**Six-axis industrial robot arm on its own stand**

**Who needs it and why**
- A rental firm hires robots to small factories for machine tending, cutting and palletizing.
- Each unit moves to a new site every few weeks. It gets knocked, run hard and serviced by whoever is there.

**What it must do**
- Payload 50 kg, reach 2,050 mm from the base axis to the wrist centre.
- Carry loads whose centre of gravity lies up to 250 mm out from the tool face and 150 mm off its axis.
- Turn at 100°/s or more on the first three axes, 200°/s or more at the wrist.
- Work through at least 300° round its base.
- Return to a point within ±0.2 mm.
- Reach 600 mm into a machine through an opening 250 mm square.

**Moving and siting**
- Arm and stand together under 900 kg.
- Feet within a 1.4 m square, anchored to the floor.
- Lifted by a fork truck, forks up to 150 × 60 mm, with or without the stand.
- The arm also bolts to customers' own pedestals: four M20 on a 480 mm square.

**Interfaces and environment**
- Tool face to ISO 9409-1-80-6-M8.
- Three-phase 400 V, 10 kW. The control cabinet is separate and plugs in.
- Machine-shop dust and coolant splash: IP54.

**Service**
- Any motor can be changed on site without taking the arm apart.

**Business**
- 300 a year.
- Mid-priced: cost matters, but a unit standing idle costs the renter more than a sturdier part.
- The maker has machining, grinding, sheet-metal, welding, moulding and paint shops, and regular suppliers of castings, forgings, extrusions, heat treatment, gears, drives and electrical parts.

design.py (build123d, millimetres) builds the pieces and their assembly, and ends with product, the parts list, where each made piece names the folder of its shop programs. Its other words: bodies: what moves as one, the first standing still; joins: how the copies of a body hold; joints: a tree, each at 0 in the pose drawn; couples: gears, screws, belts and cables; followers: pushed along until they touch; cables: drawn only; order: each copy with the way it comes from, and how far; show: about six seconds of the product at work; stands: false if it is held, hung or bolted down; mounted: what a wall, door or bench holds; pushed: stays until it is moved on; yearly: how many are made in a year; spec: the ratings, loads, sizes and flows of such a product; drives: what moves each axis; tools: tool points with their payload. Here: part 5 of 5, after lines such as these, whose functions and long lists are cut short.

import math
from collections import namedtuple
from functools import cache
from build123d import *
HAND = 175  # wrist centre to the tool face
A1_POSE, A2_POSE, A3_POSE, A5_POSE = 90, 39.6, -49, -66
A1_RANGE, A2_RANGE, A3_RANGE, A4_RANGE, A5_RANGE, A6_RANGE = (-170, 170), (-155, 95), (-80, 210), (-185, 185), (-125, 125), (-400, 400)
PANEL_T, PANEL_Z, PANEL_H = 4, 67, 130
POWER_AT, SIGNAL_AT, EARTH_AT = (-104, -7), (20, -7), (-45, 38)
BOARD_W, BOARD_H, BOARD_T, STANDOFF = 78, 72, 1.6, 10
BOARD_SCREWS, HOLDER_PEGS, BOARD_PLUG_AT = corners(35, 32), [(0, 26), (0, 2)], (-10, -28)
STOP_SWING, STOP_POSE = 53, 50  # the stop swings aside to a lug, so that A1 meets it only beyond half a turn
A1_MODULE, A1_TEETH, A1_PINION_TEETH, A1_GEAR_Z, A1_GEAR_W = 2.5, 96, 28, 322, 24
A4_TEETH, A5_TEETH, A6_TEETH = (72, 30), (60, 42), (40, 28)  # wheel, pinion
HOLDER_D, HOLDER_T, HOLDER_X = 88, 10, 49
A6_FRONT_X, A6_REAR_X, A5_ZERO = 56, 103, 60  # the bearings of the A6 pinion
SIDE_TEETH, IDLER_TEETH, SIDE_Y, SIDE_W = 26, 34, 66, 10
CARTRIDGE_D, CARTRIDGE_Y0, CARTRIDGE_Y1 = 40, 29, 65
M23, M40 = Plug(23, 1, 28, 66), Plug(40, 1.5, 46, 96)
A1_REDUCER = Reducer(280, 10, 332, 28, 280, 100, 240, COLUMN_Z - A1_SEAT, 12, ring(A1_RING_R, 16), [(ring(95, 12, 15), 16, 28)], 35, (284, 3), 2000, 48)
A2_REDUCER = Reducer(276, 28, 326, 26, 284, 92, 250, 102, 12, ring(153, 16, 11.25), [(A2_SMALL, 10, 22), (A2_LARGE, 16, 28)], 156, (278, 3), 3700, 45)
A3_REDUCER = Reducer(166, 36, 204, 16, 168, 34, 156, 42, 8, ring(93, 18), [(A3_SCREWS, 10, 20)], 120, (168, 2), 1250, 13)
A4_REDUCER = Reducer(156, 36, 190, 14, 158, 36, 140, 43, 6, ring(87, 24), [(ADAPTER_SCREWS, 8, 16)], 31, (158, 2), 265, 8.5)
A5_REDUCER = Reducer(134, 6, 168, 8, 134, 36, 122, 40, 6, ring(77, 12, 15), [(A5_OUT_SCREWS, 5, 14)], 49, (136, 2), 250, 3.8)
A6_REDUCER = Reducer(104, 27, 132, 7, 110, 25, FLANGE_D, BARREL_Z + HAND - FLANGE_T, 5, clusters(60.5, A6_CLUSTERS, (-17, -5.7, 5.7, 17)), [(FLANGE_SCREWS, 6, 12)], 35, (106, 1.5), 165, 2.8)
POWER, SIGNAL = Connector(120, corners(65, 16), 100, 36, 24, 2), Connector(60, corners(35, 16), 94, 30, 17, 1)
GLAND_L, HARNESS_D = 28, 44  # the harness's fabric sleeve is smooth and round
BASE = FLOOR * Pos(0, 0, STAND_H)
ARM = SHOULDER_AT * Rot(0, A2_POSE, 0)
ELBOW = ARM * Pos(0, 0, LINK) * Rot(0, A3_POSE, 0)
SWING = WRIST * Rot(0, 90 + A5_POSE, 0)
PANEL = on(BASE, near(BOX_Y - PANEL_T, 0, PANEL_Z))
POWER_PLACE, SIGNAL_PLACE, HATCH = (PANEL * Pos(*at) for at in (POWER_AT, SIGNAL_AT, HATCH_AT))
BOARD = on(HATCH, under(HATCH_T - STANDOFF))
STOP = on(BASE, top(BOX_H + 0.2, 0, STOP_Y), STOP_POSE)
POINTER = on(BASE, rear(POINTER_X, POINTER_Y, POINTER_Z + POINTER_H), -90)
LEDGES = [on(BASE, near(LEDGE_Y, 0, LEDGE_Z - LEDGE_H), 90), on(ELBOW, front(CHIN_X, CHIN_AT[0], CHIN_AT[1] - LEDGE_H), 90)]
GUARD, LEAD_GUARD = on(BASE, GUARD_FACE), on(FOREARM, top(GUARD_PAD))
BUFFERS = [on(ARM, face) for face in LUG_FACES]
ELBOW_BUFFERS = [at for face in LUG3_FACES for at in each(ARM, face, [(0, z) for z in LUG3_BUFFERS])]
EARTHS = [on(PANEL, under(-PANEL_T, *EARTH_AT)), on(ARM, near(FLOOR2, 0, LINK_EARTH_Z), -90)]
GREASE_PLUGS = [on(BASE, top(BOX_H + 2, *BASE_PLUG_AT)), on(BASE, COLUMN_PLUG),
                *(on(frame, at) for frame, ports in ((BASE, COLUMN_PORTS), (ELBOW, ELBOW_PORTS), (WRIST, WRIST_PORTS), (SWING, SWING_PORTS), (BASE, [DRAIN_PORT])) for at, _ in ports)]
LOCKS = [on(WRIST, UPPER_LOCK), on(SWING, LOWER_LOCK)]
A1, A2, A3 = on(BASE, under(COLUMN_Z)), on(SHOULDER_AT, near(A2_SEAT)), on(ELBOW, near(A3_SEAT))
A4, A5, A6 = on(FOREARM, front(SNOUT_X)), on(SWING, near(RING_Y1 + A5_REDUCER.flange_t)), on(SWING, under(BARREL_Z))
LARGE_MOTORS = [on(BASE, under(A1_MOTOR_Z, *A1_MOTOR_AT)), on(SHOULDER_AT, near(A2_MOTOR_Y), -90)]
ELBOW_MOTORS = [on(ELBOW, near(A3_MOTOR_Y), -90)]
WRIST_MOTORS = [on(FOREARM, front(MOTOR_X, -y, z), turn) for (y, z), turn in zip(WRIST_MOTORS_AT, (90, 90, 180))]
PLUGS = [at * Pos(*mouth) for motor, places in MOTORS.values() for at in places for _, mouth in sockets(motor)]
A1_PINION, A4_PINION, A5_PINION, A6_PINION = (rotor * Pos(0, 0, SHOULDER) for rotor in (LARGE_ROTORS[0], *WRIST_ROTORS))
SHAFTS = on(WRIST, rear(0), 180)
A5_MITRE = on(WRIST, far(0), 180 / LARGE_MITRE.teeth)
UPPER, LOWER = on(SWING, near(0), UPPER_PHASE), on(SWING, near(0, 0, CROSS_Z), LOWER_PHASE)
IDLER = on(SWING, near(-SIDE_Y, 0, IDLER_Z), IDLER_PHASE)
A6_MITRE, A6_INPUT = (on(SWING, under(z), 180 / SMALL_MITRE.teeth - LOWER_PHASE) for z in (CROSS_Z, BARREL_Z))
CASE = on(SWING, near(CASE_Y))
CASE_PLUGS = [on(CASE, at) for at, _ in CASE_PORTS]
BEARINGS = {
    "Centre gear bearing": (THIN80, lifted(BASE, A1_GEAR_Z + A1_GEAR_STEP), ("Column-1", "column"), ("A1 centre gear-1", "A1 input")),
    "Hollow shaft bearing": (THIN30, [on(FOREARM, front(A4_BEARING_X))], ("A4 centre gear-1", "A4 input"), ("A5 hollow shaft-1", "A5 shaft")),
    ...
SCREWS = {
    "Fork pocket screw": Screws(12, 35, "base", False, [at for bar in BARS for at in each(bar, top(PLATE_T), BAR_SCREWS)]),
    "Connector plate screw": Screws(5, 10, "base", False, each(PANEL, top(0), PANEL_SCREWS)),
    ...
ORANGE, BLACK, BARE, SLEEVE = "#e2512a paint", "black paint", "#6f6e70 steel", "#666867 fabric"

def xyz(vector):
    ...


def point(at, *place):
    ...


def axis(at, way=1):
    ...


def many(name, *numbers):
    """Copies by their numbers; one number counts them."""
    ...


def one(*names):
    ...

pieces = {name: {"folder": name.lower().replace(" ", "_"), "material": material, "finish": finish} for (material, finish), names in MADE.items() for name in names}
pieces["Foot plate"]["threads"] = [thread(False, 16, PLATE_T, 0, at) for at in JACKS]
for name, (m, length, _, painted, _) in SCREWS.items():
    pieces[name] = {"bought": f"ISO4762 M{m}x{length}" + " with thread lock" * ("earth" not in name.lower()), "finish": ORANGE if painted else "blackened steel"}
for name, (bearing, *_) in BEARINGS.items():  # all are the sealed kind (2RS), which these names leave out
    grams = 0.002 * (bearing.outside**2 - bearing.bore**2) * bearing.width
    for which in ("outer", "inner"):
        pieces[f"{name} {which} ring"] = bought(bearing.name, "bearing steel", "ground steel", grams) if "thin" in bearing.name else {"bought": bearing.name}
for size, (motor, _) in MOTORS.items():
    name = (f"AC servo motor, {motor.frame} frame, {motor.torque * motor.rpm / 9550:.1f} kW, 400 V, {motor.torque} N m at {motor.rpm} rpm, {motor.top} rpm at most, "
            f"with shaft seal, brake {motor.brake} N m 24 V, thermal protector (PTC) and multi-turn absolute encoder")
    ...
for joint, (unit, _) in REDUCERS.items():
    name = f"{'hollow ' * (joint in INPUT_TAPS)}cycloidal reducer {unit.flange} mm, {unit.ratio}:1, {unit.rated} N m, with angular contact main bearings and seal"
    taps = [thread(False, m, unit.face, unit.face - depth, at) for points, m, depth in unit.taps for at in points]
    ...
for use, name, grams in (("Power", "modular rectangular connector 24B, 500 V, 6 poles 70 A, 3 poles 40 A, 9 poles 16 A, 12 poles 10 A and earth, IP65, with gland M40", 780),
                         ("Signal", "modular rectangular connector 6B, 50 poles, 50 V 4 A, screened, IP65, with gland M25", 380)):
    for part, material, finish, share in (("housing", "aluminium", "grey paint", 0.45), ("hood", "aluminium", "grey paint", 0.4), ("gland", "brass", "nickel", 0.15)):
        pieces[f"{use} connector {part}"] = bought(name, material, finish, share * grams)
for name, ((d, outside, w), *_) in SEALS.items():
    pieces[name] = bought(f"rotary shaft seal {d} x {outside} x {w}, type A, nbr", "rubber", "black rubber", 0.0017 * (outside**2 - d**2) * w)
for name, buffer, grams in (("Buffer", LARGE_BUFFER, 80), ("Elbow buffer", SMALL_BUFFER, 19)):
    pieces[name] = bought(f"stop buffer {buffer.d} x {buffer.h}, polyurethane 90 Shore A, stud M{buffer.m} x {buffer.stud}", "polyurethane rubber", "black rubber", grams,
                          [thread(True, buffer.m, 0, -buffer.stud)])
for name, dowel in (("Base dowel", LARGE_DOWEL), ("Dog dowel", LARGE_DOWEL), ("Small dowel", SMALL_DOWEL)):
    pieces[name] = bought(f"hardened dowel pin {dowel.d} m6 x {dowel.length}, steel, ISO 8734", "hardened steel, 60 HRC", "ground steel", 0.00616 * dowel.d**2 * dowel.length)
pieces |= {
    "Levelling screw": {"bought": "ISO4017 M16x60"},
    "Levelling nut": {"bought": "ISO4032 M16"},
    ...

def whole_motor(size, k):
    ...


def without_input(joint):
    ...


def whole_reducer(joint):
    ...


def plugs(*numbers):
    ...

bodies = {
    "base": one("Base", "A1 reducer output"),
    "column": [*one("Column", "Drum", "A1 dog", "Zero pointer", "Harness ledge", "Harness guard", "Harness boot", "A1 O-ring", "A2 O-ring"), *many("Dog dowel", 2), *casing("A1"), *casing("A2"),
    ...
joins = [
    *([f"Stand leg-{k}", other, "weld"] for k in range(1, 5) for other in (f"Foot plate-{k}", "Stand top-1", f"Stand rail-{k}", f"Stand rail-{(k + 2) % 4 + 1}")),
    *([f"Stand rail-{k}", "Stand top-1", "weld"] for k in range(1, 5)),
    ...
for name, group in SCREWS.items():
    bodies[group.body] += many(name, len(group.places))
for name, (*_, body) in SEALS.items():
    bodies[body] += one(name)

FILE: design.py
# These rings have a transition fit: they float, or a shoulder and the wave washer keep them in place. The others are pressed
UNPRESSED = ["Centre gear bearing outer", "Tail bearing outer", *(f"{name} bearing inner" for name in ("Forearm", "Nose")),
             *(f"{shaft} shaft bearing {which}" for shaft in ("Hollow", "Inner") for which in ("outer", "inner"))]
for name, (_, places, *seats) in BEARINGS.items():
    for which, (seat, body) in zip(("outer", "inner"), seats):
        bodies[body] += many(f"{name} {which} ring", len(places))
        joins += [[copy, seat, "press"] for copy in many(f"{name} {which} ring", len(places)) if f"{name} {which}" not in UNPRESSED]


def hinge(name, fixed, moves, at, way=1, span=None, pose=0):
    return {"name": name, "type": "hinge", "on": fixed, "moves": moves, "at": point(at), "axis": axis(at, way), **({"range": [round(end - pose, 1) for end in span]} if span else {})}


# Each range is that of the axis alone: the controller also keeps the links clear of each other and of the stand
joints = [
    hinge("A1", "base", "column", A1, -1, A1_RANGE, A1_POSE),
    hinge("A2", "column", "link arm", A2, -1, A2_RANGE, A2_POSE),
    hinge("A3", "link arm", "elbow", A3, -1, A3_RANGE, A3_POSE),
    hinge("A4", "elbow", "forearm", A4, 1, A4_RANGE),
    hinge("A5", "forearm", "swing", A5, -1, A5_RANGE, A5_POSE),
    hinge("A6", "swing", "flange", A6, 1, A6_RANGE),
    hinge("stop", "base", "stop", STOP, 1, (-STOP_SWING, STOP_SWING), STOP_POSE),
    *(hinge(name, fixed, name, at, way) for name, fixed, at, way in (
        ("A1 input", "column", A1, -1), ("A1 rotor", "column", LARGE_MOTORS[0], -1), ("A2 rotor", "column", LARGE_MOTORS[1], -1), ("A3 rotor", "elbow", ELBOW_MOTORS[0], -1),
        ("A4 input", "elbow", A4, 1), ("A4 rotor", "elbow", WRIST_MOTORS[0], 1), ("A5 rotor", "elbow", WRIST_MOTORS[1], 1), ("A6 rotor", "elbow", WRIST_MOTORS[2], 1),
        ("A5 input", "swing", A5, -1), ("A5 shaft", "elbow", SHAFTS * Pos(0, 0, HOLDER_X), 1), ("A6 shaft", "elbow", SHAFTS * Pos(0, 0, A6_FRONT_X), 1),
        ("A6 input", "swing", A6, 1), ("lower cross shaft", "swing", LOWER * Pos(0, 0, CARTRIDGE_Y0), 1), ("idler", "swing", IDLER, 1),
        ("upper cross shaft", "swing", UPPER * Pos(0, 0, CARTRIDGE_Y0), 1))),
]


def reduced(follows, joint, ratio):
    return {"follows": follows, "drive": joint, "ratio": ratio, "between": one(f"{joint} reducer input", f"{joint} reducer output"), "unit": True}


def geared(follows, drive, ratio, *between):
    return {"follows": follows, "drive": drive, "ratio": ratio, "between": list(between)}


# The wrist is driven from the elbow: the A5 shaft also turns with A4, and the A6 shaft with A4 and A5, which the controller adds.
# Each couple gives the share of its own axis only
couples = [
    reduced("A1 input", "A1", -A1_REDUCER.ratio),
    geared("A1 rotor", "A1 input", -A1_TEETH / A1_PINION_TEETH, "A1 pinion-1", "A1 centre gear-1"),
    reduced("A2 rotor", "A2", A2_REDUCER.ratio),
    reduced("A3 rotor", "A3", -A3_REDUCER.ratio),
    reduced("A4 input", "A4", A4_REDUCER.ratio),
    geared("A4 rotor", "A4 input", -A4_TEETH[0] / A4_TEETH[1], "A4 pinion-1", "A4 centre gear-1"),
    reduced("A5 input", "A5", -A5_REDUCER.ratio),
    geared("A5 shaft", "A5 input", 1 / A5_REDUCER.ratio - 1, "Large mitre gear-1", "Large mitre gear-2"),
    geared("A5 rotor", "A5 shaft", A5_TEETH[0] / A5_TEETH[1], "A5 pinion-1", "A5 shaft gear-1"),
    reduced("A6 input", "A6", A6_REDUCER.ratio),
    geared("lower cross shaft", "A6 input", -1, "Small mitre gear-3", "Small mitre gear-4"),
    geared("idler", "lower cross shaft", -SIDE_TEETH / IDLER_TEETH, "Idler gear-1", "Cross shaft-2"),
    geared("upper cross shaft", "idler", -IDLER_TEETH / SIDE_TEETH, "Cross shaft-1", "Idler gear-1"),
    geared("A6 shaft", "upper cross shaft", -1, "Small mitre gear-1", "Small mitre gear-2"),
    geared("A6 rotor", "A6 shaft", A6_TEETH[0] / A6_TEETH[1], "A6 pinion-1", "A6 shaft gear-1"),
]
drives = [  # the A6 motor turns with A4 as well as with A5
    {"joint": joint, "by": [f"{size} motor stator-{k}", f"{size} motor rotor-{k}"], "rated": rated, "peak": peak, "speed": speed, "brake": True, **more}
    for joint, size, k, rated, peak, speed, more in (
        ("A1", "Large", 1, 2000, 5000, 150, {}), ("A2", "Large", 2, 3700, 9000, 115, {}), ("A3", "Elbow", 1, 1250, 3100, 150, {}),
        ("A4", "Wrist", 1, 250, 600, 250, {}), ("A5", "Wrist", 2, 250, 600, 250, {"with": "A4"}), ("A6", "Wrist", 3, 150, 350, 360, {"with": "A5"}))
]


# Order of assembly: each comes along the z axis of a place, from above it or, with a negative travel, from below
def put(copies, at=BASE, travel=100):
    return {"put": copies if isinstance(copies, list) else [copies], "from": axis(at, math.copysign(1, travel)), "travel": abs(travel)}


def driven(name, *numbers):
    group = SCREWS[name]
    return put(many(name, *(numbers or [len(group.places)])), group.places[numbers[0] - 1 if numbers else 0], group.length + 2)


def pressed(name, k, at, travel):
    return put([f"{name} outer ring-{k}", f"{name} inner ring-{k}"], at, travel)


def sideways(copies, at, travel=10):
    return put(copies, at * Rot(0, 90, 0), travel)


def reached(copy, at, *moves):
    return {"put": [copy], "path": [xyz((at * Pos(*move)).position - at.position) for move in moves]}


def driven_from_the_side(name, centre):
    """Screws that lie behind a flange come in from outside, each along its radius."""
    group = SCREWS[name]
    for copy, at in zip(many(name, len(group.places)), group.places):
        x, y, _ = (at.inverse() * centre).position
        yield reached(copy, at, (0, 0, group.length + 1), (-x, -y, 0))


def built(name, first, *steps):
    return {"group": name, "steps": [{"put": first if isinstance(first, list) else [first]}, *steps]}


def plugged(*numbers):
    return [put(f"Grease plug-{k}", GREASE_PLUGS[k - 1], 12) for k in numbers]


def motor_steps(joint, size, k, at, screw=None):
    """A motor gets its O-ring on the bench, and its pinion or the sun gear of its reducer."""
    draw_steps = [put(f"End washer-{k}", at, 10), driven(f"{joint} draw bolt")] if f"{joint} draw bolt" in SCREWS else []
    gear_steps = [put(f"{joint} pinion-1", at, 80), *draw_steps, sideways(screw, at, -12)] if screw else [put(f"{joint} reducer input-1", at, 80), driven(f"{joint} draw bolt")]
    return built(f"{joint} motor", whole_motor(size, k), put(f"{size} motor O-ring-{k}", at, 85), *gear_steps)


def cartridge_steps(k, sleeve, name, at):
    return built(f"cartridge {k}", sleeve, pressed(name, 1, at, -10), pressed(name, 2, at, 10), put(f"Cross shaft-{k}", at, 55), put(f"Mitre shim-{k}", at, -16),
                 sideways(f"Small mitre key-{k + 1}", at), put(f"Small mitre gear-{k + 1}", at, -16))


def tied(*numbers):
    return [{"put": [f"Cable tie-{k}"], "in_place": "threaded"} for k in numbers]


# The harness is threaded through the turret, and tied to the lead bracket, while the base is still open below. The gear rooms are filled
# with grease last, and the axes are mastered; neither is a step here
# The mitre gears of the reducers' inputs go on at 150 C, so that no press bears on a reducer. That of the A6 pinion shaft is pressed on until
# the shaft has 0.03 of end play on its thrust bearing. The A5 support bearing is pressed by both rings, flush in the gear case and then onto its journal
order = [
    {"put": many("Foot plate", 4)}, put(many("Stand leg", 4)), put(many("Gusset", 8)), put(many("Stand rail", 1, 3), BASE, 110), put(many("Stand rail", 2, 4), BASE, 110), put("Stand top-1"),
    put(many("Levelling nut", 4), BASE, 30), put(many("Levelling screw", 4), BASE, 62),
    put(one("Base dowel", "Diamond pin"), BASE, 20),
    built("centre gear", "A1 centre gear-1", pressed("Centre gear bearing", 1, BASE, 12)),
    built("A1 reducer", whole_reducer("A1"), put("@centre gear", BASE, 10), driven("A1 gear screw"), put("A1 O-ring-1", BASE, 110)),
    built("cable tube", "Cable tube-1", {"put": ["Cable tube O-ring-1"], "in_place": "opened"}),
    built("base", "Base-1", put("Drain O-ring-1", BASE, 10), *plugged(15)),
    built("turret", "Column-1", put("Harness boot-1", A1, 130), put("Cable tube seal-1", A1, 110), put("@A1 reducer", A1, 110),
          put("Drum-1", A1, 110), driven("Column screw"), driven("Drum screw"),
          put(many("Dog dowel", 2), A1, 20), put("A1 dog-1", A1, 20), driven("Dog screw"), put("@base", A1, 20), driven("A1 output screw"),
          put("@cable tube", A1, 380), put("Lead bracket-1", A1, 130), driven("Cable tube screw"), *tied(11, 12), put("A1 stop-1", PANEL, 130), put("Stop pivot-1", A1, 140)),
    put("@turret"), put(many("Anchor bolt", 4), BASE, -105), put(many("Anchor washer", 4), BASE, 60), put(many("Anchor nut", 4), BASE, 55),
    *(step for k in range(1, 5) for step in (built(f"fork pocket {k}", f"Pocket bar-{k}", put(f"Fork pocket-{k}")), put(f"@fork pocket {k}", BASE, 60))), driven("Fork pocket screw"),
    put("Zero post-1", BASE, 10), driven("Zero post screw"),
    built("connector plate", "Connector plate-1", put("Earth terminal-1", PANEL, -10), put("Earth lock washer-1", PANEL, -10), driven("Earth screw"), put(many("Hole plug", 2), PANEL, 12),
          *(put(one(f"{use} connector housing", f"{use} connector hood", f"{use} connector gland"), PANEL, 20) for use in ("Power", "Signal")), driven("Connector screw")),
    put("@connector plate", PANEL, 30), driven("Connector plate screw"),
    built("battery", "Battery cover-1", put(many("Standoff", 4), PANEL, 12), put("Battery board-1", BOARD, 10), driven("Board screw")),
    put("@battery", PANEL, 40), driven("Battery cover screw"),
    put("Harness ledge-1", LEDGES[0], 20), driven("Foot ledge screw"), put("Zero pointer-1", POINTER, 20), driven("Zero pointer screw"),
    put("Harness guard-1", GUARD, 20), driven("Harness guard screw"), *plugged(1, 2, 3, 4, 5, 6),
    built("A2 reducer", without_input("A2"), put("A2 O-ring-1", A2, -70)), put("@A2 reducer", A2, 100), driven("A2 reducer screw"),
    motor_steps("A2", "Large", 2, LARGE_MOTORS[1]), put("@A2 motor", A2, -120), driven("A2 motor screw"),
    motor_steps("A1", "Large", 1, A1_PINION, "A1 set screw-1"), put("@A1 motor", BASE, 90), driven("A1 motor screw"),
    built("link arm", "Link arm-1", *(put(copy, at, 20) for copy, at in zip(many("Buffer", 2) + many("Elbow buffer", 4), BUFFERS + ELBOW_BUFFERS)),
          put("Earth terminal-2", A2, 80), put("Earth lock washer-2", A2, 80), driven("Link earth screw")),
    put("@link arm", A2, 120), driven("A2 outer screw"), driven("A2 inner screw"),
    built("A3 reducer", without_input("A3"), put("A3 O-ring-1", A3, -60)),
    built("A5 shaft", "A5 hollow shaft-1", put("Hollow shaft nose-1", SHAFTS, -30), pressed("Nose bearing", 1, SHAFTS, -42), put("Inner shaft seal-1", SHAFTS, -36)),
    built("A6 shaft", "A6 inner shaft-1", put("Inner shaft sleeve-1", SHAFTS, -25)),
    built("adapter", "Forearm adapter-1", put("Adapter O-ring-1", A4, -10), put("Small dowel-1", A4, 12), put("Hollow shaft seal-1", A4, 12)),
    built("A4 reducer", whole_reducer("A4"), put("A4 centre gear-1", SHAFTS, 10), driven("A4 gear screw"), put("A4 O-ring-1", SHAFTS, 120), put("@adapter", A4, 10), driven("A4 output screw"),
          pressed("Hollow shaft bearing", 1, SHAFTS, 30), put("@A5 shaft", SHAFTS, -210), reached("Hollow shaft key-1", SHAFTS, (3, 0, 0), (0, 0, 25)), put("A5 shaft gear-1", SHAFTS, 30),
          put("@A6 shaft", SHAFTS, -790), pressed("Inner shaft bearing", 1, SHAFTS, 42), sideways("Inner shaft key-1", SHAFTS), put("A6 shaft gear-1", SHAFTS, 30), pressed("Tail bearing", 1, SHAFTS, 12)),
    motor_steps("A3", "Elbow", 1, ELBOW_MOTORS[0]),
    built("elbow", "Elbow housing-1", *plugged(7, 8, 9, 10), put("@A3 reducer", A3, 80), driven("A3 reducer screw"), put("@A3 motor", A3, -90),
          driven("A3 motor screw"), put("Wave washer-1", A4, 165), put("@A4 reducer", A4, 165), driven("A4 reducer screw"),
          *(step for k, at in enumerate((A4_PINION, A5_PINION, A6_PINION), 1)
            for step in (motor_steps(f"A{k + 3}", "Wrist", k, at, f"Wrist set screw-{k}"), put(f"@A{k + 3} motor", at, -100))), driven("Wrist motor screw"),
          put("Harness ledge-2", LEDGES[1], 20), driven("Elbow ledge screw"), put("Lead guard-1", LEAD_GUARD, 20), driven("Lead guard screw")),
    put("@elbow", A3, -60), driven("A3 output screw"), put(many("Harness clamp", 2), A3, 70), driven("Harness clamp screw"),
    built("forearm tube", "Forearm tube-1", put("Small dowel-2", A4, 12)),
    put("@forearm tube", A4, 570), *driven_from_the_side("Forearm screw", A4), pressed("Forearm bearing", 1, A4, 70), put("Snap ring-1", A4, 70),
    built("A6 pinion shaft", "A6 pinion shaft-1", pressed("A6 front bearing", 1, SHAFTS, -50), pressed("A6 rear bearing", 1, SHAFTS, 45)),
    built("holder", "Bearing holder-1", pressed("A5 pinion bearing", 1, SHAFTS, -10), pressed("A5 pinion bearing", 2, SHAFTS, 70),
          put("A5 pinion shaft-1", SHAFTS, 140), put("A5 pinion seal-1", SHAFTS, 15), sideways("Large mitre key-1", SHAFTS), put("Large mitre gear-1", SHAFTS, -22),
          put("@A6 pinion shaft", SHAFTS, 160), put("A6 pinion seal-1", SHAFTS, 60), put("Thrust bearing-1", SHAFTS, -18),
          reached("Small mitre key-1", SHAFTS, (3, 0, 0), (0, 0, -25)), put("Small mitre gear-1", SHAFTS, -16)),
    built("A5 reducer", whole_reducer("A5"), reached("Large mitre key-2", A5_MITRE, (3, 0, 0), (0, 0, -25)), put("Large mitre gear-2", A5, 25)),
    built("A6 reducer", whole_reducer("A6"), sideways("Small mitre key-4", A6_MITRE), put("Small mitre gear-4", A6, -18), put("A6 O-ring-1", A6, -45), put("Flange pin-1", A6, 20)),
    built("gear case", "Gear case-1", put("Idler pin-1", CASE, 30), put("Gear case seal-1", CASE, 30), pressed("A5 support bearing", 1, CASE, 25),
          *(put(f"Case plug-{k}", at, 12) for k, at in enumerate(CASE_PLUGS, 1))),
    built("idler", "Idler gear-1", pressed("Idler bearing", 1, CASE, 12)),
    cartridge_steps(1, "Journal cartridge-1", "Upper cross bearing", UPPER), cartridge_steps(2, "Cartridge-1", "Lower cross bearing", LOWER),
    built("swing housing", "Swing housing-1", *plugged(13, 14)),
    built("wrist", "Wrist body-1", *plugged(11, 12), put("Disc O-ring-1", A5, -10), put("@holder", SHAFTS, 160), driven("Holder screw"),
          put("@swing housing", A6, 170), put("@A5 reducer", A5, -60), driven("A5 output screw"),
          put("A5 O-ring-1", A5, -10), put("A5 cover-1", A5, -15), driven("A5 cover screw"), put("@A6 reducer", A6, 50),
          driven("A6 reducer screw"), put("Tool flange-1", A6, 15), driven("Tool flange screw"),
          put("@cartridge 1", CASE, 70), put("@gear case", CASE, 30), put("@cartridge 2", CASE, 70), driven("Gear case screw"),  # the two cartridges locate the case
          *(put(f"Cartridge set screw-{k}", at, 32) for k, at in enumerate(LOCKS, 1)), put("@idler", CASE, 15), put("Circlip-1", CASE, 6), put("Flat cover-1", CASE, 10), driven("Flat cover screw")),
    put("@wrist", A4, 90), *driven_from_the_side("Wrist screw", A4),
    *(put(plugs(k + 1), PLUGS[2 * k], 14) for k in range(6)),
    *tied(*range(1, 11)),
]

# Electrics. The cabinet is separate: 3 x 400 V, fused at 16 A, feeds six drives on one 560 V link, and a fused 24 V, 10 A supply feeds the brake outputs.
# Its two-channel stop circuit (stop buttons, guard, enabling switch) takes the torque off all drives and drops the brakes.
#   Power connector -> power lead -> power plug: three phases, earth and the 24 V brake pair of each motor
#     A1, A2: drives 1 and 2, 21 A rated, 45 A peak, 4 mm2, on the 70 A poles and M40 plugs; brakes 1.2 A
#     A3: drive 3, 8 A rated, 18 A peak, 2.5 mm2, on the 40 A poles; brake 0.9 A
#     A4 to A6: drives 4 to 6, 4.7 A rated, 12 A peak, 1.5 mm2, on the 16 A poles; brakes 0.7 A. The six brake pairs take the 10 A poles
#   Signal connector -> encoder lead -> encoder plug: 5 V, 0.15 A from each drive, serial data with the winding's temperature, back-up pair, screen: 42 of the 50 poles
#   Battery board -> back-up lead -> signal connector: 4.5 V, under 1 mA, keeps the six turn counters while the cabinet is off
#   Earth: power connector -> earth terminal on the connector plate, which is bare there and where it lies on the base.
#     Each motor's own earth bonds its casting through their bare seat. The link arm carries no motor, and has a 4 mm2 lead and a terminal of its own.


def way(body, frame, *places):
    return [(body, (frame * Pos(*place)).position) for place in places]


def headings(points):
    steps = [(b - a).normalized() for (_, a), (_, b) in zip(points, points[1:])]
    return [(a + b).normalized() for a, b in zip([steps[0], *steps], [*steps, steps[-1]])]


def cable(d, finish, points, stretch=slice(None)):
    return {"d": d, "finish": finish, "through": [[body, xyz(at), xyz(heading)] for (body, at), heading in zip(points, headings(points))][stretch]}


def strand(points, r, angle):
    """One lead of a bundle."""
    across, lead = Vector(1, 0, 0), []
    for (body, at), heading in zip(points, headings(points)):
        across = (across - heading * across.dot(heading)).normalized()
        lead.append((body, at + across.rotate(Axis((0, 0, 0), heading), angle) * r))
    return lead


TRUNK = (way("base", BASE, (0, -100, 38), (0, -32, 44), (0, -8, 78), (0, -8, 112), (0, 0, 165))
         + way("column", BASE, (0, 0, 330), (0, 0, 394), (12, -42, 428), (60, -125, 410), (104, -196, 372), (62, -242, 345), (-59, -242, 345), (-152, -244, 352), (-211, -224, 443))
         + way("link arm", ARM, (3, -216, -27), (0, -200, 102), (0, -200, 220), (0, -210, 450), (0, -215, 772), (-1, -238, 828), (-32, -290, 868))
         + way("elbow", ELBOW, (-150, -292, 35), (-216, -195, 37), (-229, -88, 36), (-229, 0, 36)))
ARCH = way("elbow", ELBOW, (-208, 118, -22), (-180, 170, 50), (-168, 136, 215), (-164, 80, 296))

BRANCHES = [  # the leads of each motor: how far they follow the trunk, and their way from there
    (7, way("column", BASE, (24, 14, 424), (80, 23, 432), (160, 22, 430), (200, 66, 432))),
    (7, way("column", BASE, (-12, 26, 420), (-30, 85, 420), (-85, 128, 432))),
    (len(TRUNK), way("elbow", ELBOW, (-212, 70, 5), (-160, 92, -58), (-98, 48, -88), (-52, 30, -86))),
    (len(TRUNK) + 4, way("elbow", ELBOW, (-100, 54, 298))),
    (len(TRUNK) + 4, way("elbow", ELBOW, (-146, 8, 302), (-88, -46, 298))),
    (len(TRUNK) + 2, way("elbow", ELBOW, (-120, 165, 112), (-55, 105, 119))),
]
WRAPS = [("black rubber", 2, 7), (SLEEVE, 7, 11), ("black rubber", 10, 12), (SLEEVE, 11, 19), ("black rubber", 18, 20), (SLEEVE, 19, 24), ("black rubber", 23, 25)]
# Each lead's diameter, and its radius and angle in the bundle
POWER_LEADS = [(14, 14, 0), (14, 14, 60), *((10, 10.5, angle) for angle in (120, 180, 240, 300))]
ENCODER_LEADS = [(6.5, 0, 0), (6.5, 18.5, 95), *((6.5, 16, angle) for angle in (150, 210, 270)), (6.5, 18.5, 325)]
cables = [cable(HARNESS_D, finish, TRUNK, slice(first, last)) for finish, first, last in WRAPS]
for k, (shared, branch) in enumerate(BRANCHES):
    for j, (leads, source, pitch) in enumerate(((POWER_LEADS, POWER_PLACE, 15), (ENCODER_LEADS, SIGNAL_PLACE, 13))):
        (d, r, angle), plug = leads[k], M40 if k < 2 and not j else M23
        start = way("base", source, *[((k % 3 - 1) * pitch, (k // 3 - 0.5) * pitch, z) for z in (-14, -50)])
        end = way(branch[-1][0], PLUGS[2 * k + j], (0, 0, plug.length + 12), (0, 0, plug.length - 11))
        bundled = strand((TRUNK + ARCH)[:shared] + branch, r, angle)[:shared]
        cables.append(cable(d, "black rubber", start + bundled + [(body, at + Vector(0, 0, 12 * j)) for body, at in branch] + end))
cables += [
    cable(5, "grey plastic", way("base", BOARD, (*BOARD_PLUG_AT, BOARD_T), (*BOARD_PLUG_AT, 30)) + way("base", SIGNAL_PLACE, (48, 0, -62), (19, 0, -36), (19, 0, -14))),
    cable(4, "green plastic", way("base", PANEL, (EARTH_AT[0] + 22, EARTH_AT[1], -PANEL_T - 3.4), (EARTH_AT[0] + 36, EARTH_AT[1], -11))
          + way("base", POWER_PLACE, (102, 30, -36), (74, 10, -52), (44, 0, -36), (44, 0, -14))),
    cable(4, "green plastic", way("base", POWER_PLACE, (-44, 0, -14), (-44, 0, -50)) + strand(TRUNK, 18.5, 180)[:15] + way("link arm", EARTHS[1], (50, 0, 30), (34, 0, 9), (22, 0, 3.4))),
    cable(POWER.cable, "black rubber", way("base", POWER_PLACE, (0, 0, POWER.length), (0, -2, 160)) + way("base", BASE, (-98, -525, 36), (-40, -598, -95),
            (115, -612, -245), (300, -638, -278), (490, -652, -270), (635, -565, -245), (672, -330, -274), (690, 100, -278))),
    cable(SIGNAL.cable, "black rubber", way("base", SIGNAL_PLACE, (0, 0, SIGNAL.length), (0, -2, 150)) + way("base", BASE, (48, -520, 36), (165, -590, -75),
            (310, -616, -222), (450, -630, -250), (575, -572, -222), (630, -440, -205), (650, -220, -272), (660, 100, -281))),
]

product = {
    "name": "Six-axis industrial robot arm, 50 kg, 2050 mm, on its stand",
    "yearly": 300,
    "pieces": pieces,
    "bodies": bodies,
    "joins": joins,
    "joints": joints,
    "couples": couples,
    "followers": [{"joint": "stop", "between": one("A1 stop", "A1 dog"), "pushed": True}],
    "drives": drives,
    "tools": [{"on": "Tool flange-1", "at": point(SWING, 0, 0, -HAND), "payload_kg": 50}],
    "cables": cables,
    "order": order,
    "stands": False,
    "mounted": many("Foot plate", 4),  # one M20 floor anchor each, which belongs to the site
    "show": [
        {"move": {"A1": 0, "A2": -75, "A3": 35, "A4": 0, "A5": 30, "A6": 90}, "seconds": 1.4},
        {"move": {"A1": -60, "A2": -35, "A3": 30, "A4": 54, "A5": 60, "A6": 0}, "seconds": 1.1},
        {"move": {"A1": -180, "A2": -65, "A3": 62, "A4": 144, "A5": 105, "A6": -270}, "seconds": 1.6},
        {"move": {"A1": 0, "A2": 0, "A3": 0, "A4": 0, "A5": 0, "A6": 0}, "seconds": 2},
    ],
    "spec": {"grams": 530000 + 265000, "volts": 400, "watts": 10000, "ip": 54},
}
